Visit note: travel power wheelchair, left drive unit

The customer builds a power wheelchair that comes apart to go into a car boot. They need the left drive: an electric gearmotor with a parking brake, which carries one drive wheel and turns it. They would take 10,000 a year and want a works cost under 90 euros.

What it must do:
- Carry its share of a 136 kg rider. The 230 mm wheel puts 700 N on the shaft.
- Give 13 N m at the wheel continuously at 130 rpm, and 33 N m for starts and kerbs, in both directions.
- Brake by itself whenever power goes, and hold at least 35 N m at the wheel.
- Let a carer release the brake by hand, without tools and with no more than 60 N. It must stay released while the chair is pushed, until someone sets it back.
- Work outdoors, in rain and street grit.

What it must fit:
- Supply: 24 V from the chair's controller. There is one reversible two-wire DC output, pulsed at 20 kHz and limited to 50 A, and a brake output of 24 V, 0.5 A. The controller refuses to drive if the brake circuit is open. The chair's socket has four poles and two M4 screws 47 mm apart.
- Wheel: the hub has a stepped 17 H8 bore, 36 mm deep, for a 6 mm key and an M10 nut.
- Frame: four M8 screws on a 124 mm circle round the wheel shaft, at 26.5 and 111.5 degrees each side of one centre line.
- Room, leads not counted: 320 mm along the wheel shaft including the wheel nut, 210 mm along that centre line and 150 mm across it.
- Mass: 6 kg at most, since people lift this half of the chair by hand.

How it is built and who makes the pieces is open.

---

**What the chair asks of one wheel**

1. At 130 rpm a 230 mm wheel runs 5.6 km/h, and 13 N m is then 177 W. Four cases size the unit: 33 N m at the wheel, a stop with the full brake torque going back through the gears, 700 N on the overhung wheel seat, and 60 N at the hand release.

**One gear pair with a very small pinion**

2. A 24 V motor that fits here turns about 3,300 rpm unloaded and is to keep some 2,350 rpm under load, so the ratio must be near 18:1. Two helical stages need a countershaft, two more gears and two more bearings. An in-line planetary gear also needs two stages. Both lose on the 90 euros, so I take one pair, with the motor parallel to the wheel shaft.

3. The room settles the pinion. At module 0.8 and 30 degrees of helix, ten teeth need a wheel of 182 teeth, 168 mm across, which is over the 150 mm limit. Seven need 117 mm, and that wheel would run into the M8 frame screws on their 124 mm circle. Six need 109 teeth and 100.7 mm. Five would thin the root from 5.1 to 4.2 mm and raise its bending stress at least 1.8 times. The ratio is 18.17 and the centres lie 53.1 mm apart.

4. So few teeth give a contact ratio of only 0.8 across, and a spur pair would lose contact. The 14 mm face adds 14 × sin 30° / (π × 0.8) = 2.8 along the teeth. The pair can be driven backward, so the chair can be pushed.

**Holding a 5 mm pinion**

5. With gear losses, 33 N m takes about 2 N m at the armature. On a pitch radius of 2.77 mm that is 720 N, or 780 N with the separating force. An overhung pinion would see 780 × 10 / 14, about 560 MPa, where its neck is 5.2 mm thick, reversing every turn. An HK0509 needle bearing therefore carries its far end. I estimate 280 MPa with it, still to be tested.

6. A brake stop pushes the armature along with 2.4 / 0.00277 × tan 30° = 500 N, either way. The 6201 takes this between shoulders and circlips. The rear 6000 floats on a wave washer.

**The wheel shaft**

7. The wheel load acts 35.5 mm outside the 6203, and the 6202 sits 32.5 mm further in. The 6203 carries 700 × 68 / 32.5 = 1,460 N, and up to about 2.5 kN with the gear forces of a brake stop, against a static rating of about 4.7 kN. At the 16.2 mm circlip groove, bending is 700 × 29.5 / 417 = 50 MPa before the notch effect. The shaft is 42CrMo4, which bears some 500 MPa in reversed bending when quenched and tempered; even a fourfold notch effect makes only 200 MPa.

**A motor for a two-wire supply**

8. The supply suits a brushed motor directly; a brushless one needs its own inverter. Ferrite magnets are bulkier than neodymium but cheaper, and the room allows a 90 mm tube.

9. The 16 coils of nine turns, in 1.0 mm wire, make 288 conductors. With an estimated 1.5 mWb a pole, the constant is 288 × 0.0015 / 2π = 0.0688 N m/A. Peak torque takes 2 / 0.0688 = 29 A, or about 33 A with the motor's own friction, under the 50 A limit. The 6 mm tube wall shares half the flux over about 500 mm², which is 1.5 T.

**A brake on the fast shaft**

10. At the armature, 35 N m becomes 1.93 N m. The same disc on the wheel shaft would need a spring of 35 / (2 × 0.35 × 0.0183) = 2.7 kN, which a 9.6 W coil cannot lift.

11. The spring gives 22.75 N/mm × 8.3 mm = 189 N. On two faces at 18.3 mm mean radius, with friction of 0.35, that holds 2.4 N m, or 43.6 N m at the wheel. The air gap is 0.2 mm. Spacers stand in seats in the magnet cup, and their ground length sets it, together with plate and disc. To lift 189 N, the cup's poles of 408 and about 1,150 mm² need 0.38 mWb. That takes 200 ampere-turns across the two gaps and some 50 for plating and iron, or 290 in all with the gaps at 0.24 mm. The coil has 1,150 turns and 60 ohms, and gives 460 at 24 V, or 306 at 21 V and 100 °C. Each 0.01 mm that the disc wears takes 10 more, so there is room for 0.17 mm of wear in the first case, but for only 0.016 mm in the second.

**A release that stays where it is put**

12. A lever that pries the plate off needs a separate latch. Instead, an 18 degree turn runs two 5 degree ramps over two pins, which come to rest on a flat. Two ball detents hold both settings.

13. With friction of 0.1 the ramps take 189 × tan 10.7° × 26 / 63 = 15 N at the grip. The detents add up to 16 N and the pivot a little, about 35 N in all.

14. A microswitch in series with the coil opens when the lever leaves "engaged", so the controller refuses to drive.

**Keeping grease in and rain out**

15. The gearbox is two A380 die castings with 3 mm walls. At 10,000 a year the dies replace milling from solid. Every screw passes outside the gear chamber. Lip seals, a gasket and an O-ring close it; a grommet closes the lead exit, and a rubber cover shields the brake. A small lip seal in the rear shield closes the way along the shaft from brake to motor.

16. A tie behind the grommet takes the pull on the motor leads. Motor and brake leads join in one sleeve, through a four-way connector to the contact block.

**Making**

- Cases and shields: die-cast with drafted walls, then bearing seats and joints machined.
- Shafts: turned, hardened where they run, and ground. The pinion is hobbed on the armature shaft.
- Gear wheel: forged, broached, hobbed and carbonitrided. Its flanks are not ground, for cost.
- Laminations, brake flange, pressure plate, end plate, release tab and lever: stamped. Both plates and the tab are ground, since they set gap and lift.
- Cup, spacers, pins and bush: turned from bar. Brake hub: sintered.
- Grip and contact block: injection moulded. Cover and grommet: moulded rubber. Brush plate and friction disc: pressed phenolic.
- Motor tube: drawn tube, faced and bored. Gasket: die-cut. Brush holders and contacts: formed from brass strip. Springs: coiled.
- Bought: bearings, seals, magnets, commutator, brushes, coil, switch, detents, connectors and fasteners.

**Assembly and service**

1. Build the armature with its front shield. Glue the magnets into the tube.
2. Press the small seal into the rear shield, grease its lip thinly so that none reaches the brake disc, and fit the brush gear, with cords holding the brushes back. Add tube and armature, draw the cords, and fit the through-bolts.
3. Press seal, needle bearing and wheel shaft into the outer case, then press gear and 6202 on the shaft.
4. Grease and close the gearbox with four M6 screws.
5. Turn the armature as its pinion slides into mesh. Three M5 screws hold the motor, which comes off the same way.
6. Build the brake in place with the coil fed. Gauge the lever's lift and pick the shim under its pivot.
7. Set the switch, then fit cover, tie, grip and harness.

**Check against the brief**

The model doesn't yet have the changes required below: its brake cover has no boot round the lever and no tight exit for the leads, its output seal no dust lip, its motor joints no sealant and its brake no stronger coil.

- 700 N wheel load, 136 kg rider: met by calculation for shaft and bearings (decision 7); castings, frame threads and side loads on the wheel to be tested.
- 13 N m at 130 rpm: speed met by calculation, continuous running not shown, to be tested with the motor hot. Winding and brushes may lose 24 − 0.0688 × 247 = 7 V. The winding has 144 × 0.24 × 0.0172 / 0.785 / 4 = 0.19 ohm cold and 0.26 ohm at 120 °C, so at 14 A it takes 3.7 V hot, and the brushes take up to 2 V. That makes 14 × 5.7 = 80 W of heat in a closed motor, whose steady temperature has to be worked out before release. Eleven turns a coil would leave 24 − 0.084 × 247 = 3.3 V, which the winding alone would take while cold. Unloaded the motor turns 3,300 rpm, or 7.9 km/h, so the controller is to be set to a top speed of 5.6 km/h. It must raise its voltage with the load, since a plain voltage cap would cost speed under load; the customer has to confirm that it can.
- 33 N m: current met at about 33 A, in both directions since the brushes stand neutral; the 30 A connectors must be tested to bear it for the length of a kerb; tooth life to be tested. Flank pressure may reach 1,400 MPa in a brake stop, the price of so small a pinion.
- Braking when power goes: met by the spring. Holding 35 N m: met by calculation at 43.6 N m. Friction must stay above 0.28, to be tested wet.
- Release under 60 N: about 35 N with greased ramps and no boot, to be tested with the boot on. It stays in both settings by its detents.
- Drive refused while released: met by the switch.
- Rain and grit: not met yet, and to be tested. The brake cover has no windows, since spray through them would land on the disc, and without the rear shield's seal water could run along the shaft into the motor. But the lever slot and the leads' hole are open, so water can still reach the disc. A wet disc could let a parked chair roll, so before release the cover must be closed, the leads' hole included, with a soft boot round the lever. The boot's folds have to be worked out for the lever's 18 degrees. It adds to the force at the grip, and must be too weak to pull the lever out of its detents. The output seal must get a dust lip (type AS), and the motor tube's joints and through-bolt heads a sealant.
- Size: met, 286 mm long, 186 mm along the centre line and 131 mm across.
- Mass: met at an estimated 5.3 kg.
- Wheel fit: met, with a 17 mm seat that ends 38 mm from the case, a 6 mm key and an M10 thread. Frame fit: met, with four M8 threads on the 124 mm circle at the angles asked. Socket: screws met at 47 mm; the customer must still give the size and spacing of the four poles.
- Supply: met for the motor, not shown for the brake. The coil takes 24 / 60 = 0.4 A. At −10 °C it has 53 ohms, and takes 25.5 / 53 = 0.48 A on a full battery, which leaves only 0.02 A for its tolerance. A 12 W coil would take 0.53 A there even at 20 °C, over the output's 0.5 A. The brake is to be tested cold on a full battery and hot on a low one, there with a worn disc too, since the coil may then fail to lift the plate. By decision 11 it does so after 0.016 mm of wear, so the cup must first be made deeper, for more turns of thicker wire that draw less and pull harder.
- Cost under 90 euros: not costed, and open until pieces and assembly are priced. The single gear pair, ferrite magnets, castings and unground flanks serve it.
- Accepted trade-offs: new brushes mean opening the motor, and the glued brake hub must first be warmed and drawn off, since it can't pass the rear shield's seal. The lever clears the disc by only 0.11 to 0.16 mm, hence the picked shim. The case's M6 threads are only about one diameter long. That is short for aluminium and not settled: their tightening torque has to be worked out and tested.

design.py (build123d, millimetres) builds the pieces and their assembly, and ends with product, the parts list, where each made piece names the folder of its shop programs. Its other words: bodies: what moves as one, the first standing still; joins: how the copies of a body hold; joints: a tree, each at 0 in the pose drawn; holds_by: the pair that keeps a setting, or hand, or load; stops: copies that meet at the end of a range; couples: gears, screws, belts and cables; followers: pushed along until they touch; springs: their two ends; cables: drawn only; order: each copy with the way it comes from, and how far; show: about six seconds of the product at work; stands: false if it is held, hung or bolted down; mounted: what a wall, door or bench holds; part_of: the larger machine; in_place: wound, tied or threaded where it sits; carries: the load of its use; yearly: how many are made in a year; spec: the ratings, loads, sizes and flows of such a product; drives: what moves each axis; tools: tool points with their payload; tolerances: datums, sizes and fits that matter, by piece. Part 1 of 3:

FILE: design.py
"""Left drive gearmotor of a power wheelchair: helical gearbox, 24 V brushed motor, spring-applied brake with hand release."""
import functools
import math

from build123d import *


# The unit's own frame: z runs along the motor from the gearbox joint to the brake, x from the motor to the wheel shaft.
AXIS_HEIGHT, TILT = 45.5, 27
STOCK, DRAFT, CORE_DRAFT, WALL = 0.5, 2, 3, 3  # die castings: machining stock, draft outside and on cores, wall
LEAD_IN, CENTRE_HOLE = 0.5, 2  # chamfer of seats and shaft ends; centres for the tailstock and the grinder
EDGE_BREAK = 0.3  # on cut edges that a hand meets
CLEARANCE = {3: 3.4, 4: 4.5, 5: 5.5, 6: 6.6, 8: 9}  # holes for screws
DOWEL_TIGHT, DOWEL_PLAY = 0.02, 0.03  # reamed under and over a dowel's size

# Helical pair, 18.17:1; contact ratio 0.8 across and 2.8 along the teeth
MODULE, HELIX, PRESSURE_ANGLE, SHIFT, BACKLASH = 0.8, 30, 20, 1, 0.05
PINION_TEETH, WHEEL_TEETH = 6, 109
PINION_TIP, WHEEL_TIP, PINION_LEAD_IN = 8.2, 100.7, 0.8
PINION_Z, WHEEL_Z = (-19.5, -4.5), (-19, -5)  # faces of the teeth
# The shaft bows 0.03 at peak torque, so the pinion's flanks are hobbed with a crown of 0.008 and its journal is ground with one of 0.004; both are drawn straight
RUN_OUT_D, RUN_OUT_R, HOB_R = 5.1, 1, 18  # the neck behind the pinion follows the hob as it runs out
PINION_R, WHEEL_R = (teeth * MODULE / math.cos(math.radians(HELIX)) / 2 for teeth in (PINION_TEETH, WHEEL_TEETH))
CENTRES = PINION_R + WHEEL_R
WHEEL_AXIS = (CENTRES, 0)
RIM_R, WEB_Z, HUB_R, HUB_Z, FORGE_DRAFT, FORGE_STOCK = 43.5, (-13.5, -8.5), 16, (-17, -1.5), 6, 1  # gear wheel

# Bearings and seals: bore, outside, width, and the z of the face toward the wheel
OUTPUT_BEARING, OUTPUT_BEARING_Z = (17, 40, 12), -31.5  # 6203; both rings lie between a shoulder and a circlip, and locate the wheel shaft
INNER_BEARING, INNER_BEARING_Z = (15, 35, 11), 1.5  # 6202; its outer ring slides in the inner case
PINION_BEARING, PINION_BEARING_Z = (5, 9, 9), -29.5  # HK0509; its needles run on the hardened journal, 420 N at peak torque
FRONT_BEARING, FRONT_BEARING_Z = (12, 32, 10), 15.5  # 6201, in the motor's pilot and close to the pinion
REAR_BEARING, REAR_BEARING_Z = (10, 26, 8), 128.5  # 6000
OUTPUT_SEAL, OUTPUT_SEAL_Z = (17, 35, 7), -40
INPUT_SEAL, INPUT_SEAL_Z = (12, 28, 7), 6.5
REAR_SEAL, REAR_SEAL_Z = (10, 14, 3), 140  # in the rear shield's pilot; its lip faces the brake
END_FLOAT = 0.5  # room beyond the 6202, the needle bearing and the motor's pilot, for the gasket's settling
SEAT_FIT, JOURNAL_FIT = 0.015, 0.01  # seats are N7 under, or G7 over where the ring floats; journals m5 over
CUP_FIT, NEEDLE_FIT, PILOT_FIT = 0.02, 0.005, 0.02  # the needle bearing's seat is R6 and its journal h5, the motor's pilot g6, all under

# Gear case
GASKET_T = 1
CHAMBER_R, PINION_CHAMBER_R, CASE_FRONT = 55.7, 17.5, -28
BOSS_R, BOSS_END, PINION_BOSS_R, PINION_BOSS_END = 26, -42, 12, -33
RIB_W, RIB_CREST = 4.5, ((6, -32), (CENTRES - BOSS_R, -35), (CENTRES + BOSS_R - 2, -39), (CENTRES + 47, -30))  # (x, z) along the line of centres
FLANGE_TOP, FRAME_BOSS_TOP, PLATE_T = -7.5, -14, 6
SPOT_FACE_D, SPOT_FACE_Z = 14, 5.2  # flat seats under the washers of the case screws
LUG_CIRCLE, FRAME_LUG_R, LUG_R, BLEND = 62, 7.7, 6.2, 2.5
FRAME_ANGLES = (111.5, 26.5, -26.5, -111.5)  # M8 screws of the chair's frame
CASE_ANGLES = (124.5, 39, -39, -124.5)  # M6 case screws
DOWEL_D, DOWEL_L, DOWEL_Z, DOWEL_DEPTH, DOWEL_CIRCLE, DOWEL_ANGLE, DOWEL_LAND_R = 4, 12, -7, 6.5, 58.4, 136, 63.5  # dowels
MOTOR_SCREW_PLACES = ((36, 94), (36, -94), (24.5, 180))  # radius and angle of the M5 screws through both halves
INNER_BOSS_R, INNER_BOSS_END, INNER_PARTING = 22, 17.5, 5
PILOT_D, PILOT_LEAD_IN = 38, 1  # spigot of the motor; it enters the inner case before the pinion meets the wheel or the needles
O_RING, O_RING_GROOVE, O_RING_Z = (34, 2), (34.8, 2.65), 9.5  # on the pilot: bore and cord, floor and width of the groove
RING_END, NEEDLE_BOSS_R = -15.5, 8  # the bearings' bosses inside the outer case
SHAFT_HOLE, PINION_HOLE, INNER_RELIEF = 19, 20, 26  # clear of the shafts and of the inner ring

# Wheel shaft; the wheel's hub takes a 17 mm seat, a DIN 6885 key 6 x 6 and an M10 nut
# The hub's bore is 17 H8, 36 deep at most, and stepped: the nut clamps its step on the seat's end, and it stays 2 clear of the case
SEAT_D, SEAT_END, THREAD_D, THREAD_PITCH, THREAD_END, RELIEF_D, RELIEF_L = 17, -80, 10, 1.5, -100, 7.8, 3
COLLAR_D, GEAR_SEAT_D, UNDERCUT_D, PRESS = 23, 20, 19.6, 0.03  # the undercut lets the gear reach the collar
KEY_W, KEYWAY_W, HUB_KEYWAY_W, KEYWAY_DEPTH, HUB_KEYWAY_DEPTH = 6, 5.98, 6.02, 3.5, 2.8
WHEEL_KEY, GEAR_KEY = (32, -61), (14, -9.5)  # length and middle
GEAR_CLIP_GROOVE, CLIP_T, CLIP_SLOT = 19, 1.2, 1.3  # DIN 471 and DIN 472
SHAFT_CLIP_GROOVE, CASE_CLIP_GROOVE, CASE_CLIP_T, CASE_CLIP_SLOT = 16.2, 42.5, 1.75, 1.85  # DIN 471 and DIN 472 at the 6203
KEYWAY_TEETH, WHEEL_NUT_Z = -19, -89  # the keyway stands this many teeth round from the line of centres

# Motor
MOTOR_R, SEAT_Z, TUBE_Z, TUBE_L, SHIELD_T = 45, 23, 32, 100, 9
PILOT_L = SEAT_Z - INPUT_SEAL_Z
TUBE_END = TUBE_Z + TUBE_L
MOTOR_END = TUBE_END + SHIELD_T
TUBE_BORE = 78  # the 6 mm wall carries the magnets' flux at about 1.5 T
BRUSH_ROOM_D, BRUSH_ROOM_L = 82, 22  # the tube's rear end is bored out for the brush gear and the grommet
REGISTER_D, REGISTER_DEPTH, REGISTER_L, FIT = 82.5, 3.5, 3, 0.04  # spigots of the shields
TIE_R, TIE_ANGLES, TIE_HEAD_ROOM, TIE_HEAD_DEPTH = 35.5, (112, 292), 9, 4  # through-bolts
MAGNET_T, MAGNET_L, MAGNET_ARC, GLUE = 7, 58, 140, 0.05  # their coercivity, 310 kA/m, bears a stall at 50 A
STACK_D, STACK_Z, LAMINATIONS, LAMINATION_T = 62.5, 51, 100, 0.5
STACK_L = LAMINATIONS * LAMINATION_T
SLOTS, TOOTH_W, SLOT_R, SLOT_MOUTH, LINING, WEDGE_T, END_TURNS = 16, 4, (16.5, 29), 2.2, 0.25, 1, 9
ARMATURE_COLLAR_D, STACK_SEAT_D, COMMUTATOR_SEAT_D, BRAKE_SHAFT_D = 16, 14, 12, 9.98  # the last is ground for the rear seal, and lets the rear bearing pass
COMMUTATOR_R, COMMUTATOR_Z, COMMUTATOR_L, BAR_T = 14, 109, 17, 3
FRONT_HUB_R, FRONT_HUB_END, FRONT_CLIP_GROOVE, FRONT_RELIEF, REAR_HUB_R, REAR_SHAFT_HOLE = 20.5, 29, 33.7, 23, 17, 12
THRUST_GROOVE, THRUST_CLIP_T, THRUST_SLOT = 11.5, 1, 1.1  # DIN 471; with the collar it takes the gears' thrust, 500 N either way
WAVE_WASHER_H = 1.4
BRUSH_ANGLE, BRUSH_PLATE_Z, BRUSH_PLATE_T, BRUSH_PLATE_R, BRUSH_SCREW_R = 157, 125.5, 1.5, (16, 39), 30
BRUSH_EAR_R, BRUSH_EAR_W = 40.5, 4  # two ears take the grommet between them and so clock the magnets to the brushes
BRUSH = (16, 6.5, 13.5)  # long, thick, wide
HOLDER_T, HOLDER_R, HOLDER_PLAY, HOLDER_FOOT, HOLDER_TAB = 0.5, (16, 37.5), 0.1, 7, (5, 9.5)
KEEPER_HOLE, KEEPER_R, KEEPER_BACK = 1.5, 26, 2  # a nylon cord through holder and brush holds the brush back while the armature goes in; the hole points at a through-bolt's way
RIVET_D, RIVET_HOLE, RIVET_X, RIVET_Y = 2, 2.1, (21, 31), 7.8
BRUSH_SPRING = dict(wire=0.45, outer=5.6, active_coils=11, free_length=24.5)  # 4 N on a new brush and 2 N on a worn one
CAPACITOR_R, CAPACITOR_SIZE = 21, (5, 11, 9)
GROMMET_ANGLE, GROMMET_Z, NOTCH_W, LEAD_D, LEAD_HOLE, LEAD_Z = 35, 112, 10, 3.6, 3.1, (118, 122.5)
GROMMET_LIP, GROMMET_INSIDE, GROMMET_TIGHT = 2, 1.5, 0.4
NOTCH_Z = GROMMET_Z + GROMMET_LIP
LEAD_TIE_W, LEAD_TIE_T = 2.5, 1  # takes a pull on the motor's leads

# Brake, in a frame whose x points along the lever
BRAKE_ANGLE, SWING = 186, 18
BRAKE_FLANGE_T, BRAKE_FLANGE_R, BRAKE_SCREW_R, BRAKE_SCREW_ANGLES = 2.5, 39.5, 38, (51, 129, -129, -51)
BRAKE_R, BRAKE_PILOT_D, BRAKE_PILOT_PLAY, BRAKE_BORE = 30.5, 20, 0.15, 15  # pilot and bore
CUP_H, COIL_R, COIL_DEPTH, SPRING_BORE, SPRING_DEPTH = 18.5, (15.5, 22), 14.5, 21, 16
LEAD_NOTCH = (105, 5, 11)  # angle, width and depth of the way for the coil's leads
AIR_GAP, LIFT = 0.2, 0.18  # the coil lifts the plate by the first, the lever by the second, less 0.05 that tab and plates give
GAP_TOLERANCE = 0.02  # each way, on the depth of the spacers' seats and on the disc's thickness, which set the air gap
PRESSURE_PLATE_T, END_PLATE_T, FACE_STOCK = 3.8, 3.8, 0.1  # ground on both faces, since they set gap and lift
DISC_T, DISC_R, DISC_RELIEF, DISC_STOCK = 4.2, 22.5, (28, 0.3), 0.3  # faced to thickness
POST_R, POST_D, POST_PLAY, SPACER_BORE = 26, 5, 0.5, 3.2  # spacers and release pins stand on this circle
SPACER_SEAT = (5.1, 1.5)  # stands each spacer in the cup
POST_ANGLES = [-90 - SWING / 2 + 120 * k for k in range(3)]
PIN_ANGLES = (-SWING / 2, 180 - SWING / 2)
PIN_D, PIN_DOME, PIN_LEAD_IN, PIN_HOLE = 4, 10, 0.3, 4.3  # the pins are pressed in flush, against an anvil
RAMP_W, RAMP_DEPTH, RAMP_ANGLE, RAMP_CREST = 6, 0.5, 5, 2.3  # cams under the tab; cams, pivot and detents get MoS2 paste
HEX_AF, HEX_Z, HEX_L, HEX_BORE, HEX_FLAT = 12, 162.5, 7, 8, 3  # brake hub
HEX_PLAY, HEX_LEAD_IN, HEX_LAND = 0.15, 0.4, 0.2  # with both lead-ins, the hub finds a disc that lies against a spacer
BRAKE_SPRING = dict(wire=2.5, outer=20.5, active_coils=3, free_length=24.5)  # 190 N, 2.4 N m on two faces
CUP_Z = MOTOR_END + BRAKE_FLANGE_T
PRESSURE_PLATE_Z = CUP_Z + CUP_H + AIR_GAP
DISC_Z = PRESSURE_PLATE_Z + PRESSURE_PLATE_T
END_PLATE_Z = DISC_Z + DISC_T
BRAKE_END = END_PLATE_Z + END_PLATE_T
PIVOT_D, PIVOT_BORE, PIVOT_FLANGE = 9, 5.2, (18, 2.4)
SHIM, SHIM_ROOM = (5, 10, 0.2), 10.8  # DIN 988, under the bush; one of 0.1 to 0.3 is picked so that the lever lifts the plate 0.11 to 0.16
TAB_Z = BRAKE_END + SHIM[2]  # the detents' springs keep the tab against the pivot's flange
TAB_T, TAB_W, TAB_END, TAB_TAIL = 3.8, 18, 47, 30
STOP_D, STOP_L, STOP_PLAY = 4, 8, 0.03  # a pin beside the tab ends its swing each way
DETENT_R, DETENT_D, DETENT_L, DETENT_BALL, DETENT_STROKE, DETENT_COLLAR = 18, 6, 7, 5, 1.6, (6.5, 1)  # two hold the lever with 16 N at the grip while the coil has drawn the pins back
DETENT_RECESS, DIMPLE_D, DRILL_POINT = (6.7, 1.1), 4, 118  # the dimples are 90 degree countersinks
LEVER_T, LEVER_W, LEVER_ROOT, LEVER_R, LEVER_TIP = 3, 12, 30, 61.5, 114
LEVER_BEND = 2.5  # the least that this steel takes
LEVER_SCREW_R, LEVER_PIN_R, LEVER_PIN_D, LEVER_PIN_L = 39, 45.5, 3, 6
BARB = (8, 12, 0.6)  # from the lever's tip to its foot and its crest, and its height; it keeps the grip on
GRIP_Z, GRIP_L, GRIP_W, GRIP_T, GRIP_GROOVES, GRIP_TIGHT = 109.5, 34.5, 17.5, 12.5, (8, 12.5, 17, 21.5), 0.3
SWITCH_X, SWITCH_PITCH, SWITCH_PLUNGER, SWITCH_PRESSED, SWITCH_FREE = 10.5, 9.5, 2.5, 8, 8.9  # it switches at 8.4, and is set on the play of its holes
SWITCH_Y = TAB_W / 2 + SWITCH_PRESSED
COVER_R, COVER_END, COVER_WALL, COVER_NECK, COVER_TIGHT = 35, 186, 2, 2.5, 0.3
COVER_SLOT_Z, COVER_SLOT_Y, COVER_LEAD_Z, COVER_ANGLE = (170.5, 181.5), (-24, 9), 179, 8
SEAM_W, SEAM_H = 0.6, 0.3  # the cover's parting line
TIE_W, TIE_T, TIE_Z, TIE_HEAD_ANGLE = 3.6, 1.2, 146.5, -160
KNURL_TEETH, KNURL_DEPTH = 24, 0.2  # on the heads of the case and brake screws

# Contact block: z toward the chair's socket, x through both screws
BLOCK_PITCH, BLOCK_FLANGE, BLOCK_EAR_R, NOSE, NOSE_WALL = 47, (36, 18, 4), 6.5, (30, 9, 18), 2.5
CONTACT_T, CONTACT_W, CONTACT_X, TAIL_W, TAIL_L, TAIL_SLOT = 0.8, 10.5, 6.8, 6.3, 15, (6.5, 1)  # tails are 6.3 x 0.8 tabs, IEC 61210
TAIL_HOLE, TAIL_LEAD_IN = (1.8, 4.5), 0.8  # the receptacle's dimple locks in this hole, IEC 61210
STAKE_H, STAKE_L = 1, 1.5  # lugs staked out of the tail's edges behind the flange
CONTACT_PATH = (TAIL_L + 4.3, -25, 3, 50, 3, -25, 5.8, 90, 1.25, 90, 5)  # straight, bend, straight ...; the end hooks over the nose
BLOCK_NUT_Z = 8.8


def polar(r, angle, centre=(0, 0)):
    return (centre[0] + r * math.cos(math.radians(angle)), centre[1] + r * math.sin(math.radians(angle)))


def tan(angle):
    return math.tan(math.radians(angle))


FRAME_SCREWS = [polar(LUG_CIRCLE, a, WHEEL_AXIS) for a in FRAME_ANGLES]
CASE_SCREWS = [polar(LUG_CIRCLE, a, WHEEL_AXIS) for a in CASE_ANGLES]
DOWELS = [polar(DOWEL_CIRCLE, side * DOWEL_ANGLE, WHEEL_AXIS) for side in (1, -1)]
MOTOR_SCREWS = [polar(*place) for place in MOTOR_SCREW_PLACES]
TIE_BOLTS = [polar(TIE_R, a) for a in TIE_ANGLES]
BRUSH_SCREWS = [polar(BRUSH_SCREW_R, BRUSH_ANGLE + side * 90) for side in (1, -1)]
RIVETS = [(x, side * RIVET_Y) for x in RIVET_X for side in (1, -1)]
BRAKE_SCREWS = [polar(BRAKE_SCREW_R, a) for a in BRAKE_SCREW_ANGLES]
SHIELD_BRAKE_SCREWS = [polar(BRAKE_SCREW_R, BRAKE_ANGLE + a) for a in BRAKE_SCREW_ANGLES]
POSTS = [polar(POST_R, a) for a in POST_ANGLES]
PINS = [polar(POST_R, a) for a in PIN_ANGLES]
STOP_ANGLE = math.degrees(math.asin((TAB_W / 2 + STOP_PLAY + STOP_D / 2) / POST_R))
STOP_PINS = [polar(POST_R, a) for a in (180 + STOP_ANGLE, -SWING - STOP_ANGLE)]
DETENTS = [polar(DETENT_R, a) for a in (0, 180)]
DIMPLES = [polar(DETENT_R, a - swung) for a in (0, 180) for swung in (0, SWING)]
SWITCH_SCREWS = [(SWITCH_X + side * SWITCH_PITCH / 2, SWITCH_Y) for side in (1, -1)]
BLOCK_SCREWS = [(side * BLOCK_PITCH / 2, 0) for side in (1, -1)]
AXIS = [(0, 0)]
UP = (Align.CENTER, Align.CENTER, Align.MIN)


# ---- Features that many pieces share

def section(corners, at=(0, 0)):
    """A half section through an upright axis, from corners (r, z) or (r, z, radius)."""
    with BuildSketch(Plane((*at, 0), (1, 0, 0), (0, -1, 0))) as sketch:
        Polygon(*[c[:2] for c in corners], align=None)
        for r, z, radius in (c for c in corners if len(c) == 3):
            fillet(sketch.vertices().sort_by_distance((r, z, 0))[0], radius)
    return sketch.sketch


def turn(corners, at=(0, 0), mode=Mode.ADD):
    revolve(section(corners, at), Axis((*at, 0), (0, 0, 1)), mode=mode)


def drill(places, d, z0, z1):
    with Locations(*[(x, y, min(z0, z1)) for x, y in places]):
        Cylinder(d / 2, abs(z1 - z0), align=UP, mode=Mode.SUBTRACT)


def cone(places, d0, z0, d1, z1, mode=Mode.SUBTRACT):
    (z0, d0), (z1, d1) = sorted([(z0, d0), (z1, d1)])
    with Locations(*[(x, y, z0) for x, y in places]):
        Cone(d0 / 2, d1 / 2, z1 - z0, align=UP, mode=mode)


def core(places, d, mouth, end):
    """A cast hole, d across at its mouth, that narrows toward its end."""
    cone(places, d, mouth, d - 2 * abs(end - mouth) * tan(CORE_DRAFT), end)


def blind(places, d, mouth, end):
    """A drilled hole, with the drill's point beyond its end."""
    drill(places, d, mouth, end)
    cone(places, d, end, 0, end + math.copysign(d / 2 / tan(DRILL_POINT / 2), end - mouth))


def groove(d, outside, z, width):
    """A ring groove in a shaft, from z on."""
    turn([(d / 2, z), (outside, z), (outside, z + width), (d / 2, z + width)], mode=Mode.SUBTRACT)


def seat(at, d, mouth, floor, lead_in=LEAD_IN):
    """A bored seat with a lead-in at its mouth."""
    way = math.copysign(lead_in, floor - mouth)
    turn([(0, mouth), (d / 2 + lead_in, mouth), (d / 2, mouth + way), (d / 2, floor), (0, floor)], at, Mode.SUBTRACT)


def skim(z, way):
    """Faces off all that lies beyond z."""
    split(bisect_by=Plane.XY.offset(z), keep=Keep.BOTTOM if way > 0 else Keep.TOP)


def drafted(outline, z0, z1, draft=DRAFT, edge=0):
    """The outline at z0, drawn to z1 with draft, its far edge rounded."""
    with BuildPart() as prism:
        extrude(Plane((0, 0, z0), (1, 0, 0), (0, 0, z1 - z0)) * outline, abs(z1 - z0), taper=draft)
        if edge:
            fillet(prism.edges().group_by(Axis.Z)[-1 if z1 > z0 else 0], edge)
    return prism.part


def inside_corners(part, z0, z1):
    """The sharp hollow edges that lie between two heights."""
    solid, normals = part.solid(), {}
    for face in solid.faces():
        for edge in face.edges():
            if all(z0 - 0.01 < (edge @ t).Z < z1 + 0.01 for t in (0, 1)):
                normals.setdefault(edge, []).append(face.normal_at(edge @ 0.5))
    return [edge for edge, n in normals.items() if n[0].get_angle(n[-1]) > 20 and solid.is_inside(edge @ 0.5 + (n[0] - n[-1]) * 0.05)]


def spokes(angles, r0, r1, width, centre=(0, 0)):
    with BuildSketch() as sketch:
        with Locations(*[Location(polar((r0 + r1) / 2, a, centre), a) for a in angles]):
            SlotOverall(r1 - r0, width)
    return sketch.sketch


def webs(angles, r0, r1, width):
    with BuildSketch() as sketch:
        with Locations(*[Location(polar((r0 + r1) / 2, a), a) for a in angles]):
            Rectangle(r1 - r0, width)
    return sketch.sketch


def folded(path, thickness, radius, plane):
    """The section of a bent strip whose underside starts at the origin along x; path: straight, angle, straight ..."""
    with BuildSketch(plane) as sketch:
        with BuildLine():
            last = Line((0, thickness / 2), (path[0], thickness / 2))
            for angle, straight in zip(path[1::2], path[2::2]):
                last = JernArc(last @ 1, last % 1, radius + thickness / 2, angle)
                last = Line(last @ 1, last @ 1 + (last % 1) * straight)
        trace(line_width=thickness)
    return sketch.sketch


def helical_gear(teeth, pitch_r, tip_d, shift, hand, z0, z1, bore=0):
    """Involute teeth from z0 to z1; at z0 a tooth points along x."""
    alpha = math.atan(tan(PRESSURE_ANGLE) / math.cos(math.radians(HELIX)))
    base, root, tip = pitch_r * math.cos(alpha), pitch_r - (1.25 - shift) * MODULE, tip_d / 2
    thick = 2 * pitch_r / teeth * (math.pi / 2 + 2 * shift * tan(PRESSURE_ANGLE)) - BACKLASH
    start = max(base, root)
    flank = []
    for r in (start + (tip - start) * (k / 4) ** 1.5 for k in range(5)):
        roll = math.acos(base / r)
        flank.append((r, math.degrees(thick / 2 / pitch_r + math.tan(alpha) - alpha - math.tan(roll) + roll)))
    foot, land, step = flank[0][1], flank[-1][1], 360 / teeth
    with BuildLine() as tooth:
        for side in (-1, 1):
            Spline(*[polar(r, side * half) for r, half in flank])
            if root < base:
                Line(polar(root, side * foot), polar(base, side * foot))
        ThreePointArc(polar(tip, -land), polar(tip, 0), polar(tip, land))
        ThreePointArc(polar(root, foot), polar(root, step / 2), polar(root, step - foot))
    rim = Wire([edge.rotate(Axis.Z, k * step) for k in range(teeth) for edge in tooth.edges()])
    twist = hand * math.degrees((z1 - z0) * tan(HELIX) / pitch_r)
    return Solid.extrude_linear_with_rotation(Pos(0, 0, z0) * Face(rim, [Wire.make_circle(bore / 2)] if bore else []), (0, 0, z0), (0, 0, z1 - z0), twist)


# ---- Gear case

def case_outline(inset=0, frame_lugs=False, lugs=False, blend=BLEND):
    """The two chambers, and the lugs that stand out from them."""
    with BuildSketch() as outline:
        with Locations(WHEEL_AXIS):
            Circle(CHAMBER_R - inset)
        Circle(PINION_CHAMBER_R - inset)
        ears = [(p, WHEEL_AXIS, FRAME_LUG_R) for p in FRAME_SCREWS] * frame_lugs
        ears += ([(p, WHEEL_AXIS, LUG_R) for p in CASE_SCREWS + MOTOR_SCREWS[:2]] + [(MOTOR_SCREWS[2], AXIS[0], LUG_R)]) * lugs
        for place, centre, r in ears:
            SlotCenterPoint((Vector(place) + Vector(centre)) / 2, place, 2 * r)
        for side in (1, -1) * lugs:
            with Locations(WHEEL_AXIS):
                SlotArc(Edge.make_circle(DOWEL_LAND_R - LUG_R, start_angle=0, end_angle=20).rotate(Axis.Z, side * DOWEL_ANGLE - 10), 2 * LUG_R)
        offset(amount=blend)
        offset(amount=-blend)
    return outline.sketch


def boss_rib(floor):
    """From the pinion's boss to the wheel shaft's, and on toward the rim."""
    (x0, _), *_, (x1, _) = RIB_CREST
    with BuildPart() as rib:
        add(drafted(spokes([0], x0, x1, RIB_W), floor, BOSS_END, CORE_DRAFT))
        with BuildSketch(Plane.XZ):
            Polygon(*RIB_CREST, (x1, BOSS_END - 1), (x0, BOSS_END - 1), align=None)
        extrude(amount=RIB_W, both=True, mode=Mode.SUBTRACT)
    return rib.part


COLLAR_Z = OUTPUT_BEARING_Z + OUTPUT_BEARING[2]
NEEDLE_BOSS_END, NEEDLE_FLOOR = PINION_BEARING_Z + PINION_BEARING[2], PINION_BEARING_Z - END_FLOAT
INNER_POCKET, PILOT_FLOOR = INNER_BEARING_Z + INNER_BEARING[2] + END_FLOAT, SEAT_Z - PILOT_L - END_FLOAT


@functools.cache
def outer_casting():
    face, floor = STOCK - GASKET_T, CASE_FRONT + WALL
    ring_r = OUTPUT_BEARING[1] / 2 + 4
    with BuildPart() as case:
        add(drafted(case_outline(), face, CASE_FRONT, edge=4.5))
        add(drafted(case_outline(0.15, frame_lugs=True, lugs=True), face, FLANGE_TOP, edge=0.8))
        add(drafted(case_outline(0.3, frame_lugs=True), face, FRAME_BOSS_TOP, draft=DRAFT + 0.5, edge=1.5))
        for at, r, end in ((WHEEL_AXIS, BOSS_R, BOSS_END), (AXIS[0], PINION_BOSS_R, PINION_BOSS_END)):
            turn([(0, floor), (r, floor), (r - (floor - end) * tan(DRAFT), end, 2.5), (0, end)], at)
        add(boss_rib(floor))
        add(drafted(case_outline(WALL, blend=BLEND + WALL), face, floor, edge=1.5), mode=Mode.SUBTRACT)  # room for the gears
        for at, r, end in ((WHEEL_AXIS, ring_r, RING_END), (AXIS[0], NEEDLE_BOSS_R, NEEDLE_BOSS_END)):
            turn([(0, floor), (r + (end - floor) * tan(CORE_DRAFT), floor), (r, end), (0, end)], at)
        add(drafted(spokes(range(30, 360, 60), ring_r - 2, RIM_R - 2, WALL, WHEEL_AXIS), floor, floor + WALL + STOCK, 5))  # ribs
        for z0, z1, radius in ((CASE_FRONT, CASE_FRONT, 1.5), (floor, RING_END, 1), (FRAME_BOSS_TOP, FRAME_BOSS_TOP, 1), (FLANGE_TOP, FLANGE_TOP, 0.8)):
            fillet(inside_corners(case.part, z0, z1), radius)
        core([WHEEL_AXIS], OUTPUT_BEARING[1] - STOCK, RING_END, OUTPUT_BEARING_Z + STOCK)
        core([WHEEL_AXIS], OUTPUT_SEAL[1] - STOCK, OUTPUT_BEARING_Z + STOCK, OUTPUT_SEAL_Z + STOCK)
        core([WHEEL_AXIS], SHAFT_HOLE - STOCK, OUTPUT_SEAL_Z + STOCK, BOSS_END)
        core(AXIS, PINION_BEARING[1] - STOCK, NEEDLE_BOSS_END, NEEDLE_FLOOR + STOCK)
        core(FRAME_SCREWS, 6.4, face, FRAME_BOSS_TOP)
        core(CASE_SCREWS + MOTOR_SCREWS, 4.6, face, FLANGE_TOP)
    return case.part


OUTER_MOUTHS = {  # holes that come out on the wheel's side: places, diameter, z
    "shaft hole": ([WHEEL_AXIS], SHAFT_HOLE, BOSS_END),
    "frame screws": (FRAME_SCREWS, 8, FRAME_BOSS_TOP),
    "case screws": (CASE_SCREWS, 6, FLANGE_TOP),
    "motor screws": (MOTOR_SCREWS, CLEARANCE[5], FLANGE_TOP),
    "dowels": (DOWELS, DOWEL_D + DOWEL_PLAY, FLANGE_TOP)}


def make_outer_case():
    with BuildPart() as case:
        add(outer_casting())
        skim(-GASKET_T, 1)
        seat(WHEEL_AXIS, OUTPUT_BEARING[1] - SEAT_FIT, RING_END, OUTPUT_BEARING_Z)
        drill([WHEEL_AXIS], CASE_CLIP_GROOVE, COLLAR_Z, COLLAR_Z + CASE_CLIP_SLOT)
        seat(WHEEL_AXIS, OUTPUT_SEAL[1], OUTPUT_BEARING_Z, OUTPUT_SEAL_Z)
        drill([WHEEL_AXIS], SHAFT_HOLE, BOSS_END, OUTPUT_SEAL_Z)
        seat(AXIS[0], PINION_BEARING[1] - CUP_FIT, NEEDLE_BOSS_END, NEEDLE_FLOOR)
        drill(FRAME_SCREWS, 8, FRAME_BOSS_TOP, 0)  # M8
        drill(CASE_SCREWS, 6, FLANGE_TOP, 0)  # M6
        drill(MOTOR_SCREWS, CLEARANCE[5], FLANGE_TOP, 0)
        for place in DOWELS:
            seat(place, DOWEL_D + DOWEL_PLAY, -GASKET_T, FLANGE_TOP)
        for places, d, z in OUTER_MOUTHS.values():
            cone(places, d + 3 * EDGE_BREAK, z - EDGE_BREAK / 2, d - EDGE_BREAK, z + 1.5 * EDGE_BREAK)  # breaks the edge
    return case.part


@functools.cache
def inner_casting():
    face, top, front = -STOCK, SEAT_Z + STOCK, PLATE_T - WALL
    boss_r = PILOT_D / 2 + WALL
    flange = case_outline(frame_lugs=True, lugs=True)
    with BuildPart() as case:
        add(drafted(flange, INNER_PARTING, face))
        add(drafted(flange, INNER_PARTING, PLATE_T, draft=20))
        turn([(0, front), (MOTOR_R + 0.35, front, 2), (MOTOR_R, top), (MOTOR_R - WALL, top), (MOTOR_R - WALL - 0.8, PLATE_T, 1.5), (0, PLATE_T)])  # motor seat
        turn([(0, PLATE_T - 1), (INNER_BOSS_R + 3, PLATE_T - 1), (INNER_BOSS_R + 3, PLATE_T - 0.1), (INNER_BOSS_R + 0.2, PLATE_T - 0.1, 2), (INNER_BOSS_R - 0.3, INNER_BOSS_END, 2), (0, INNER_BOSS_END)], WHEEL_AXIS)
        cone(AXIS, 2 * boss_r + 1.6, front, 2 * boss_r, top, Mode.ADD)
        cone(MOTOR_SCREWS, 11.6, front, 10, top, Mode.ADD)
        add(drafted(webs([a for _, a in MOTOR_SCREW_PLACES[:2]], MOTOR_SCREW_PLACES[0][0], MOTOR_R - 1.2, 10), front + 1, top))  # ties these bosses to the wall
        cone([(0.95 * x, 0.95 * y) for x, y in DOWELS], 9.6, front + 1, 9, DOWEL_DEPTH + 3, Mode.ADD)
        add(drafted(spokes([a for _, a in MOTOR_SCREW_PLACES] + [48, -48, 137, -137], boss_r - 3, MOTOR_R - 1, 3.6), front + 1, top - 4, 2.5))  # ribs
        add(drafted(case_outline(WALL, blend=BLEND + WALL), face, front, draft=6, edge=0.5), mode=Mode.SUBTRACT)
        cone([WHEEL_AXIS], 2 * INNER_BOSS_R - 1, face, 2 * INNER_BOSS_R, front, Mode.ADD)
        add(drafted(spokes(range(-120, 180, 60), INNER_BOSS_R - 2, CHAMBER_R - 8, WALL, WHEEL_AXIS), front, 0.5, 8))  # ribs
        fillet([edge for edge in inside_corners(case.part, front, front) if math.dist(tuple(edge @ 0.5)[:2], WHEEL_AXIS) < CHAMBER_R - 6], 1)
        core([WHEEL_AXIS], INNER_BEARING[1] - STOCK, face, INNER_POCKET - STOCK)
        cone([WHEEL_AXIS], INNER_RELIEF + 0.4, INNER_POCKET - STOCK, INNER_RELIEF, INNER_POCKET + 1.5)
        core(AXIS, PILOT_D - STOCK, top, PILOT_FLOOR + STOCK)
        for places, d, end in ((FRAME_SCREWS, 7.9, PLATE_T), (CASE_SCREWS, 5.5, PLATE_T), (MOTOR_SCREWS, 3.3, top)):
            for mouth in (face, end):
                core(places, d + 2 * abs(mouth - INNER_PARTING) * tan(CORE_DRAFT), mouth, INNER_PARTING)
    return case.part


def make_inner_case():
    with BuildPart() as case:
        add(inner_casting())
        skim(0, -1)
        skim(SEAT_Z, 1)
        seat(WHEEL_AXIS, INNER_BEARING[1] + SEAT_FIT, 0, INNER_POCKET)
        seat(AXIS[0], PILOT_D, SEAT_Z, PILOT_FLOOR, PILOT_LEAD_IN)
        drill(AXIS, PINION_HOLE, 0, PILOT_FLOOR)
        drill(FRAME_SCREWS, CLEARANCE[8], 0, PLATE_T)
        drill(CASE_SCREWS, CLEARANCE[6], 0, PLATE_T)
        drill(CASE_SCREWS, SPOT_FACE_D, SPOT_FACE_Z, PLATE_T)
        drill(MOTOR_SCREWS, CLEARANCE[5], 0, SEAT_Z)
        drill(DOWELS, DOWEL_D - DOWEL_TIGHT, 0, DOWEL_DEPTH)
        cone(DOWELS, DOWEL_D - 0.2, DOWEL_DEPTH, 0, DOWEL_DEPTH + 0.7)
    return case.part


GASKET_HOLES = [(FRAME_SCREWS, 8.6), (CASE_SCREWS, 6.2), (MOTOR_SCREWS, 5.5), (DOWELS, 4.1)]


def make_gasket():
    with BuildPart() as gasket:
        extrude(case_outline(frame_lugs=True, lugs=True), GASKET_T, dir=(0, 0, 1))
        extrude(case_outline(WALL + 0.5, blend=BLEND + WALL), GASKET_T, dir=(0, 0, 1), mode=Mode.SUBTRACT)
        for places, d in GASKET_HOLES:
            drill(places, d, 0, GASKET_T)
    return gasket.part


# ---- Shafts and gear

def shaft_outline(steps):
    """Corners (r, z) of a shaft from rows (diameter, from, to, lead-in at from, lead-in at to)."""
    corners = []
    for d, z0, z1, first, last in steps:
        corners += [(d / 2 - first, z0), (d / 2, z0 + first)] if first else [(d / 2, z0)]
        corners += [(d / 2, z1 - last), (d / 2 - last, z1)] if last else [(d / 2, z1)]
    return [c for c, before in zip(corners, [None] + corners) if c != before]


def between_centres(steps):
    """The whole half section, with a centre hole in each end."""
    start, end, r = steps[0][1], steps[-1][2], CENTRE_HOLE / 2
    return [(0, start + r), (r, start), *shaft_outline(steps), (r, end), (0, end - r)]


WHEEL_SHAFT_END = INNER_BEARING_Z + INNER_BEARING[2]
WHEEL_SHAFT_STEPS = [
    (THREAD_D, THREAD_END, SEAT_END, 1.2, 0),
    (SEAT_D, SEAT_END, OUTPUT_BEARING_Z, 1, 0),
    (OUTPUT_BEARING[0] + JOURNAL_FIT, OUTPUT_BEARING_Z, COLLAR_Z, 0, 0),
    (COLLAR_D, COLLAR_Z, HUB_Z[0], 0, 0),
    (GEAR_SEAT_D + PRESS, HUB_Z[0], INNER_BEARING_Z, 0, LEAD_IN),
    (INNER_BEARING[0] + JOURNAL_FIT, INNER_BEARING_Z, WHEEL_SHAFT_END, 0, LEAD_IN)]

WHEEL_SHAFT_GROOVES = {  # floor, z and width
    "thread relief": (RELIEF_D, SEAT_END - RELIEF_L, RELIEF_L),
    "bearing's circlip groove": (SHAFT_CLIP_GROOVE, OUTPUT_BEARING_Z - THRUST_SLOT, THRUST_SLOT),
    "undercut": (UNDERCUT_D, HUB_Z[0], THRUST_SLOT),
    "gear's circlip groove": (GEAR_CLIP_GROOVE, HUB_Z[1], CLIP_SLOT)}


def make_wheel_shaft():
    with BuildPart() as shaft:
        turn(between_centres(WHEEL_SHAFT_STEPS))
        for d, z, width in WHEEL_SHAFT_GROOVES.values():
            groove(d, COLLAR_D, z, width)
        for d, (length, middle) in ((SEAT_D, WHEEL_KEY), (GEAR_SEAT_D, GEAR_KEY)):
            with BuildSketch(Plane.YZ.offset(d / 2 - KEYWAY_DEPTH)):
                with Locations((0, middle)):
                    SlotOverall(length, KEYWAY_W, rotation=90)
            extrude(amount=KEY_W, mode=Mode.SUBTRACT)
    return shaft.part


def wheel_recess(side):
    """The forged recess between hub and rim, toward the wheel (0) or the motor (1); it runs out past the stock."""
    floor = WEB_Z[side]
    mouth = (WHEEL_Z[0] - FORGE_STOCK, HUB_Z[1] + FORGE_STOCK)[side]
    lean = abs(mouth - floor) * tan(FORGE_DRAFT)
    return [(HUB_R, mouth), (HUB_R + lean, floor, 2), (RIM_R - lean, floor, 2), (RIM_R, mouth)]


def make_gear_wheel():
    root = RIM_R + 2
    with BuildPart() as wheel:
        turn([(0, HUB_Z[0]), (HUB_R + 2, HUB_Z[0]), (HUB_R + 2, WHEEL_Z[0]), (root, WHEEL_Z[0]), (root, WHEEL_Z[1]), (HUB_R + 2, WHEEL_Z[1]), (HUB_R + 2, HUB_Z[1]), (0, HUB_Z[1])])
        for side in (0, 1):
            turn(wheel_recess(side), mode=Mode.SUBTRACT)
        for mouth in HUB_Z:
            seat(AXIS[0], GEAR_SEAT_D, mouth, sum(HUB_Z) / 2)
        with Locations((0, 0, HUB_Z[0])):
            Box(GEAR_SEAT_D / 2 + HUB_KEYWAY_DEPTH, HUB_KEYWAY_W, HUB_Z[1] - HUB_Z[0], align=(Align.MIN, Align.CENTER, Align.MIN), mode=Mode.SUBTRACT)
        add(helical_gear(WHEEL_TEETH, WHEEL_R, WHEEL_TIP, -SHIFT, -1, *WHEEL_Z, bore=2 * root - 2))
    return wheel.part


ARMATURE_START = PINION_BEARING_Z + END_FLOAT  # the journal goes further into its needles as the screws squeeze the gasket
ARMATURE_END = HEX_Z + HEX_L
RUN_OUT_Z = PINION_Z[1] + RUN_OUT_R
HOBBED = (PINION_Z[0], RUN_OUT_Z + 0.2)


def neck_z(d):
    """Where the neck has grown to that diameter."""
    return RUN_OUT_Z + math.sqrt(HOB_R**2 - (HOB_R - (d - RUN_OUT_D) / 2) ** 2)


THRUST_GROOVE_Z = FRONT_BEARING_Z - THRUST_SLOT
SHAFT_FLAT = HEX_FLAT - FIT / 2
ARMATURE_STEPS = [
    (PINION_BEARING[0] - NEEDLE_FIT, ARMATURE_START, PINION_Z[0], LEAD_IN, 0),
    (PINION_TIP, PINION_Z[0], neck_z(PINION_TIP), 0, 0),
    (INPUT_SEAL[0], neck_z(PINION_TIP), FRONT_BEARING_Z, 0, 0),
    (FRONT_BEARING[0] + JOURNAL_FIT, FRONT_BEARING_Z, FRONT_BEARING_Z + FRONT_BEARING[2], 0, 0),
    (ARMATURE_COLLAR_D, FRONT_BEARING_Z + FRONT_BEARING[2], STACK_Z, 0, 0),
    (STACK_SEAT_D + PRESS, STACK_Z, COMMUTATOR_Z, 0, LEAD_IN),
    (COMMUTATOR_SEAT_D + PRESS / 2, COMMUTATOR_Z, REAR_BEARING_Z, 0, 0.3),  # this seat and the stack's are knurled, and drawn smooth
    (REAR_BEARING[0] + JOURNAL_FIT, REAR_BEARING_Z, REAR_BEARING_Z + REAR_BEARING[2] + 1, 0, (REAR_BEARING[0] + JOURNAL_FIT - BRAKE_SHAFT_D) / 2),
    (BRAKE_SHAFT_D, REAR_BEARING_Z + REAR_BEARING[2] + 1, HEX_Z, 0, LEAD_IN),  # spares the rear seal's lip
    (HEX_BORE - FIT, HEX_Z, ARMATURE_END, 0, LEAD_IN)]


def make_armature_shaft():
    neck, tip, clear = RUN_OUT_D / 2, PINION_TIP / 2, ARMATURE_COLLAR_D / 2
    with BuildPart() as shaft:
        turn(between_centres(ARMATURE_STEPS))
        drill(AXIS, ARMATURE_COLLAR_D, *HOBBED)
        add(helical_gear(PINION_TEETH, PINION_R, PINION_TIP, SHIFT, 1, *HOBBED))
        turn([(tip - PINION_LEAD_IN - 0.5, PINION_Z[0] - 0.5), (tip + 1, PINION_Z[0] - 0.5), (tip + 1, PINION_Z[0] + PINION_LEAD_IN + 1)], mode=Mode.SUBTRACT)  # the teeth slide into mesh
        with BuildSketch(Plane.XZ):
            with BuildLine():
                Polyline((clear, neck_z(2 * clear)), (clear, PINION_Z[1]), (neck + RUN_OUT_R, PINION_Z[1]))
                RadiusArc((neck + RUN_OUT_R, PINION_Z[1]), (neck, RUN_OUT_Z), RUN_OUT_R)
                RadiusArc((neck, RUN_OUT_Z), (clear, neck_z(2 * clear)), HOB_R)
            make_face()
        revolve(axis=Axis.Z, mode=Mode.SUBTRACT)
        groove(THRUST_GROOVE, ARMATURE_COLLAR_D, THRUST_GROOVE_Z, THRUST_SLOT)
        with Locations((SHAFT_FLAT, 0, HEX_Z)):
            Box(HEX_BORE, HEX_BORE, HEX_L, align=(Align.MIN, Align.CENTER, Align.MIN), mode=Mode.SUBTRACT)  # drives the brake hub
    return shaft.part


# ---- Armature

def slot_corners(inset=0, top=0):
    """One winding slot along x, between teeth with parallel sides."""
    half = 180 / SLOTS
    side = lambda x: x * tan(half) - (TOOTH_W / 2 + inset) / math.cos(math.radians(half))
    x0, x1 = SLOT_R[0] + inset, SLOT_R[1] - inset - top
    return [(x0, -side(x0)), (x1, -side(x1)), (x1, side(x1)), (x0, side(x0))]


def slot_pattern(inset=0, top=0, mouth=True):
    with BuildSketch() as slot:
        Polygon(*slot_corners(inset, top), align=None)
        fillet(slot.vertices(), 1 - inset)
        if mouth:
            with Locations((STACK_D / 2, 0)):
                Rectangle(STACK_D / 4, SLOT_MOUTH)
    with BuildSketch() as pattern:
        with PolarLocations(0, SLOTS):
            add(slot.sketch)
    return pattern.sketch


def make_lamination():
    with BuildPart() as lamination:
        with BuildSketch():
            Circle(STACK_D / 2)
            Circle(STACK_SEAT_D / 2, mode=Mode.SUBTRACT)
            add(slot_pattern(), mode=Mode.SUBTRACT)
        extrude(amount=LAMINATION_T)
    return lamination.part


def make_slot_lining():
    with BuildPart() as lining:
        with Locations((0, 0, -LINING)):
            Cylinder(SLOT_R[1] + 1, STACK_L + 2 * LINING, align=UP)
        drill(AXIS, ARMATURE_COLLAR_D + 1, -LINING, STACK_L + LINING)
        extrude(Pos(0, 0, -LINING) * slot_pattern(LINING), STACK_L + 2 * LINING, dir=(0, 0, 1), mode=Mode.SUBTRACT)
        with BuildSketch():
            Circle(STACK_D / 2)
            add(slot_pattern(), mode=Mode.SUBTRACT)
        extrude(amount=STACK_L, mode=Mode.SUBTRACT)
    return lining.part


def make_winding():
    """The leads are thrown two bars round, since the brushes stand 45 degrees from the poles."""
    hub, rim, risers = ARMATURE_COLLAR_D / 2 + 1, SLOT_R[1] - LINING - WEDGE_T - 0.1, COMMUTATOR_Z - STACK_Z
    with BuildPart() as winding:
        extrude(Pos(0, 0, -1) * slot_pattern(LINING + 0.02, WEDGE_T, mouth=False), STACK_L + 2, dir=(0, 0, 1))
        turn([(hub, -1), (rim, -1), (rim - 1, -END_TURNS, 6), (hub, -END_TURNS, 3)])
        turn([(hub, STACK_L + 1), (rim, STACK_L + 1), (rim - 1, risers, 6), (hub, risers)])
    return winding.part


def make_slot_wedge():
    with BuildPart() as wedge:
        with Locations((SLOT_R[1] - LINING - WEDGE_T / 2, 0, -0.5)):
            Box(WEDGE_T, 5.2, STACK_L + 1, align=UP)
    return wedge.part


def make_commutator_hub():
    with BuildPart() as hub:
        Cylinder(COMMUTATOR_R - BAR_T, COMMUTATOR_L, align=UP)
        drill(AXIS, COMMUTATOR_SEAT_D, 0, COMMUTATOR_L)
    return hub.part


def make_commutator_bar():
    r0, r1 = COMMUTATOR_R - BAR_T, COMMUTATOR_R
    with BuildPart() as bar:
        revolve(section([(r0, 0), (r1 + 2, 0), (r1 + 2, 1.5), (r1, 1.5), (r1, COMMUTATOR_L), (r0, COMMUTATOR_L)]), Axis.Z, 360 / SLOTS - 2.5)
    return bar.part


# ---- Motor frame

TUBE_REGISTER = [(REGISTER_D / 2 + LEAD_IN, 0), (REGISTER_D / 2, LEAD_IN), (REGISTER_D / 2, REGISTER_DEPTH)]  # corners (r, depth from the tube's end)
TUBE_FRONT = [*TUBE_REGISTER, (TUBE_BORE / 2, REGISTER_DEPTH)]
TUBE_REAR = [*TUBE_REGISTER, (BRUSH_ROOM_D / 2, REGISTER_DEPTH + LEAD_IN), (BRUSH_ROOM_D / 2, BRUSH_ROOM_L), (TUBE_BORE / 2, BRUSH_ROOM_L + (BRUSH_ROOM_D - TUBE_BORE) / 2)]  # the cone leads the magnets in

def make_motor_tube():
    with BuildPart() as tube:
        turn([(MOTOR_R, 0), (MOTOR_R, TUBE_L), *[(r, TUBE_L - depth) for r, depth in TUBE_REAR], *reversed(TUBE_FRONT)])
        extrude(Pos(0, 0, -TUBE_Z) * notch_outline(0, TUBE_END + NOTCH_W), MOTOR_R + 1, dir=(1, 0, 0), mode=Mode.SUBTRACT)
    return tube.part


def notch_outline(grow, end):
    """The notch for the grommet, seen from outside: round toward the gearbox, open at z = end."""
    with BuildSketch(Plane.YZ) as notch:
        with Locations((0, NOTCH_Z + NOTCH_W / 2)):
            Circle(NOTCH_W / 2 + grow)
            Rectangle(NOTCH_W + 2 * grow, end - NOTCH_Z - NOTCH_W / 2, align=(Align.CENTER, Align.MIN))
    return notch.sketch


def make_grommet():
    bore = BRUSH_ROOM_D / 2
    with BuildPart() as grommet:
        for grow, r0, r1, end in ((GROMMET_LIP, MOTOR_R, MOTOR_R + GROMMET_LIP, TUBE_END - 2), (GROMMET_TIGHT, REGISTER_D / 2, MOTOR_R, TUBE_END + 2 * GROMMET_TIGHT),
                                  (GROMMET_TIGHT, bore, MOTOR_R, TUBE_END - REGISTER_DEPTH), (GROMMET_LIP, bore - GROMMET_INSIDE, bore, TUBE_END - REGISTER_DEPTH)):
            with BuildPart():
                extrude(notch_outline(grow, end), MOTOR_R + 3, dir=(1, 0, 0))
                turn([(r0, GROMMET_Z - 1), (r1, GROMMET_Z - 1), (r1, TUBE_END + 1), (r0, TUBE_END + 1)], mode=Mode.INTERSECT)
        with Locations(*[Location((MOTOR_R, 0, z), (0, 90, 0)) for z in LEAD_Z]):
            Cylinder(LEAD_HOLE / 2, 20, mode=Mode.SUBTRACT)
    return grommet.part


def make_magnet():
    r1 = TUBE_BORE / 2 - GLUE
    r0 = TUBE_BORE / 2 - MAGNET_T
    with BuildPart() as magnet:
        revolve(section([(r0, 0), (r1, 0), (r1, MAGNET_L), (r0, MAGNET_L)]), Axis.Z, MAGNET_ARC)
    return magnet.part


FRONT_SHIELD_TAPS = MOTOR_SCREWS + TIE_BOLTS
SPIGOT_R = (REGISTER_D - FIT) / 2
SHIELD_BORE_R = SPIGOT_R - WALL
FRONT_FLOOR, SEAL_FLOOR = FRONT_BEARING_Z - SEAT_Z, INPUT_SEAL[2] - PILOT_L


@functools.cache
def front_shield_casting():
    """z = 0 is the face on the gearbox."""
    parting, end, hub_end, nose = SHIELD_T + STOCK, SHIELD_T + REGISTER_L, FRONT_HUB_END - SEAT_Z, PILOT_D / 2 + STOCK
    with BuildPart() as shield:
        turn([(0, -PILOT_L), (nose, -PILOT_L), (nose + PILOT_L * tan(DRAFT), -STOCK), (MOTOR_R - 0.2, -STOCK), (MOTOR_R + 0.15, parting), (SPIGOT_R + STOCK + 0.2, parting),
              (SPIGOT_R + STOCK, end), (SHIELD_BORE_R + 0.6, end), (SHIELD_BORE_R, WALL, 1), (FRONT_HUB_R + 0.2, WALL, 1), (FRONT_HUB_R, hub_end), (0, hub_end)])
        cone(FRONT_SHIELD_TAPS, 10.4, 1, 9.2, end, Mode.ADD)
        add(drafted(spokes([0, 48, -48, 143, -143], FRONT_HUB_R - 2, SHIELD_BORE_R + 2, WALL), 1, hub_end - STOCK, CORE_DRAFT))  # ribs
        core(AXIS, FRONT_BEARING[1] - 0.4, hub_end, FRONT_FLOOR + STOCK)
        core(AXIS, FRONT_RELIEF, FRONT_FLOOR + STOCK, SEAL_FLOOR - STOCK)  # clear of the inner ring; the armature's circlip goes in through it
        core(AXIS, INPUT_SEAL[1] - STOCK, -PILOT_L, SEAL_FLOOR - STOCK)
        core(FRONT_SHIELD_TAPS, 3.9, end, -STOCK)
    return shield.part


def make_front_shield():
    pilot, clip, end = (PILOT_D - PILOT_FIT) / 2, FRONT_FLOOR + FRONT_BEARING[2], SHIELD_T + REGISTER_L
    with BuildPart() as shield:
        add(front_shield_casting())
        turn([(pilot - LEAD_IN, -PILOT_L), (pilot, LEAD_IN - PILOT_L), (pilot, 0), (MOTOR_R + 1, 0), (MOTOR_R + 1, -PILOT_L)], mode=Mode.SUBTRACT)
        groove(O_RING_GROOVE[0], PILOT_D, O_RING_Z - SEAT_Z, O_RING_GROOVE[1])
        turn([(SPIGOT_R - LEAD_IN, end), (SPIGOT_R, end - LEAD_IN), (SPIGOT_R, SHIELD_T), (MOTOR_R + 1, SHIELD_T), (MOTOR_R + 1, end)], mode=Mode.SUBTRACT)
        seat(AXIS[0], INPUT_SEAL[1], -PILOT_L, SEAL_FLOOR)
        seat(AXIS[0], FRONT_BEARING[1] - SEAT_FIT, FRONT_HUB_END - SEAT_Z, FRONT_FLOOR)
        drill(AXIS, FRONT_CLIP_GROOVE, clip, clip + CLIP_SLOT)
        drill(FRONT_SHIELD_TAPS, 5, 0, end)  # M5
    return shield.part


REAR_FLOOR = REAR_BEARING_Z + REAR_BEARING[2] + WAVE_WASHER_H - TUBE_END
REAR_HUB_END, BRUSH_BOSS_END, BRAKE_PILOT_L = REAR_BEARING_Z - 0.5 - TUBE_END, BRUSH_PLATE_Z + BRUSH_PLATE_T - TUBE_END, 2


@functools.cache
def rear_shield_casting():
    """z = 0 is the shoulder on the tube."""
    parting, back, web = -STOCK, SHIELD_T + STOCK, SHIELD_T - WALL
    with BuildPart() as shield:
        turn([(0, SHIELD_T + BRAKE_PILOT_L), (BRAKE_PILOT_D / 2 + STOCK, SHIELD_T + BRAKE_PILOT_L), (BRAKE_PILOT_D / 2 + STOCK + 0.15, back), (MOTOR_R - 0.9, back, 2), (MOTOR_R - 0.3, 1.8),
              (MOTOR_R + 0.3, 1.5), (MOTOR_R + 0.45, parting), (SPIGOT_R + STOCK + 0.2, parting), (SPIGOT_R + STOCK, -REGISTER_L), (SHIELD_BORE_R + 0.6, -REGISTER_L),
              (SHIELD_BORE_R, web, 1), (REAR_HUB_R + 0.6, web, 1), (REAR_HUB_R, REAR_HUB_END), (0, REAR_HUB_END)])
        cone([polar(BRAKE_SCREW_R - 1, BRAKE_ANGLE + a) for a in BRAKE_SCREW_ANGLES], 9, web + 1, 8, -REGISTER_L + 0.5, Mode.ADD)
        cone(TIE_BOLTS, 13, web + 1, 11.8, -REGISTER_L + 0.5, Mode.ADD)
        cone(BRUSH_SCREWS, 8.2, web + 1, 7, BRUSH_BOSS_END, Mode.ADD)
        add(drafted(spokes([BRUSH_ANGLE + side * 90 - 5.5 for side in (1, -1)], BRUSH_SCREW_R - 1, BRAKE_SCREW_R, 6).mirror(Plane.XZ), web + 1, -2.2, CORE_DRAFT))  # ties these bosses to their neighbours
        add(drafted(spokes([BRUSH_ANGLE + 90 * k for k in range(4)], REAR_HUB_R - 2, SHIELD_BORE_R + 2, WALL).mirror(Plane.XZ), web + 1, 0, CORE_DRAFT))  # ribs
        core(AXIS, REAR_BEARING[1] - 0.4, REAR_HUB_END, REAR_FLOOR - STOCK)
        core(AXIS, REAR_SHAFT_HOLE, REAR_FLOOR - STOCK, SHIELD_T + BRAKE_PILOT_L)
        core(TIE_BOLTS, 5, -REGISTER_L + 0.5, back)
    return shield.part


def make_rear_shield():
    pilot, end = (BRAKE_PILOT_D - BRAKE_PILOT_PLAY) / 2, SHIELD_T + BRAKE_PILOT_L
    with BuildPart() as shield:
        add(rear_shield_casting())
        turn([(pilot - LEAD_IN, end), (pilot, end - LEAD_IN), (pilot, SHIELD_T), (MOTOR_R + 1, SHIELD_T), (MOTOR_R + 1, end)], mode=Mode.SUBTRACT)
        turn([(SPIGOT_R - LEAD_IN, -REGISTER_L), (SPIGOT_R, LEAD_IN - REGISTER_L), (SPIGOT_R, 0), (MOTOR_R + 1, 0), (MOTOR_R + 1, -REGISTER_L)], mode=Mode.SUBTRACT)
        seat(AXIS[0], REAR_BEARING[1] + SEAT_FIT, REAR_HUB_END, REAR_FLOOR)
        seat(AXIS[0], REAR_SEAL[1], end, REAR_SEAL_Z - TUBE_END)
        drill(TIE_BOLTS, CLEARANCE[5], -REGISTER_L, SHIELD_T)
        drill(TIE_BOLTS, TIE_HEAD_ROOM, SHIELD_T - TIE_HEAD_DEPTH, SHIELD_T)
        drill(SHIELD_BRAKE_SCREWS, 4, -REGISTER_L, SHIELD_T)  # M4
        drill(BRUSH_SCREWS, 3, BRUSH_BOSS_END, SHIELD_T)  # M3
    return shield.part


BRUSH_PLATE_HOLES = [([(side * x, y) for x, y in RIVETS for side in (1, -1)], RIVET_HOLE), ([(0, BRUSH_SCREW_R), (0, -BRUSH_SCREW_R)], CLEARANCE[3])]


def make_brush_plate():
    with BuildPart() as plate:
        with BuildSketch():
            with Locations(Rot(0, 0, GROMMET_ANGLE - BRUSH_ANGLE)):
                with Locations(*[(BRUSH_PLATE_R[1], side * (NOTCH_W / 2 + GROMMET_LIP + 0.15 + BRUSH_EAR_W / 2)) for side in (1, -1)]):
                    Rectangle(3 * BRUSH_EAR_W, BRUSH_EAR_W)
            Circle(BRUSH_EAR_R, mode=Mode.INTERSECT)
            Circle(BRUSH_PLATE_R[1])
            Circle(BRUSH_PLATE_R[0], mode=Mode.SUBTRACT)
            add(spokes([a - BRUSH_ANGLE for a in TIE_ANGLES], TIE_R - 4, MOTOR_R, 8), mode=Mode.SUBTRACT)  # the through-bolts pass here
        extrude(amount=BRUSH_PLATE_T)
        for places, d in BRUSH_PLATE_HOLES:
            drill(places, d, 0, BRUSH_PLATE_T)
    return plate.part


HOLDER_H = BRUSH[2] + HOLDER_PLAY + HOLDER_T
HOLDER_PATH = ((BRUSH[1] + HOLDER_PLAY) / 2 - HOLDER_T, 90, HOLDER_H - 4 * HOLDER_T, -90, HOLDER_FOOT)  # half the roof, a side, a foot
HOLDER_TAB_PATH = (1, 90, HOLDER_TAB[1])
BRUSH_Z = HOLDER_H - BRUSH[2] / 2
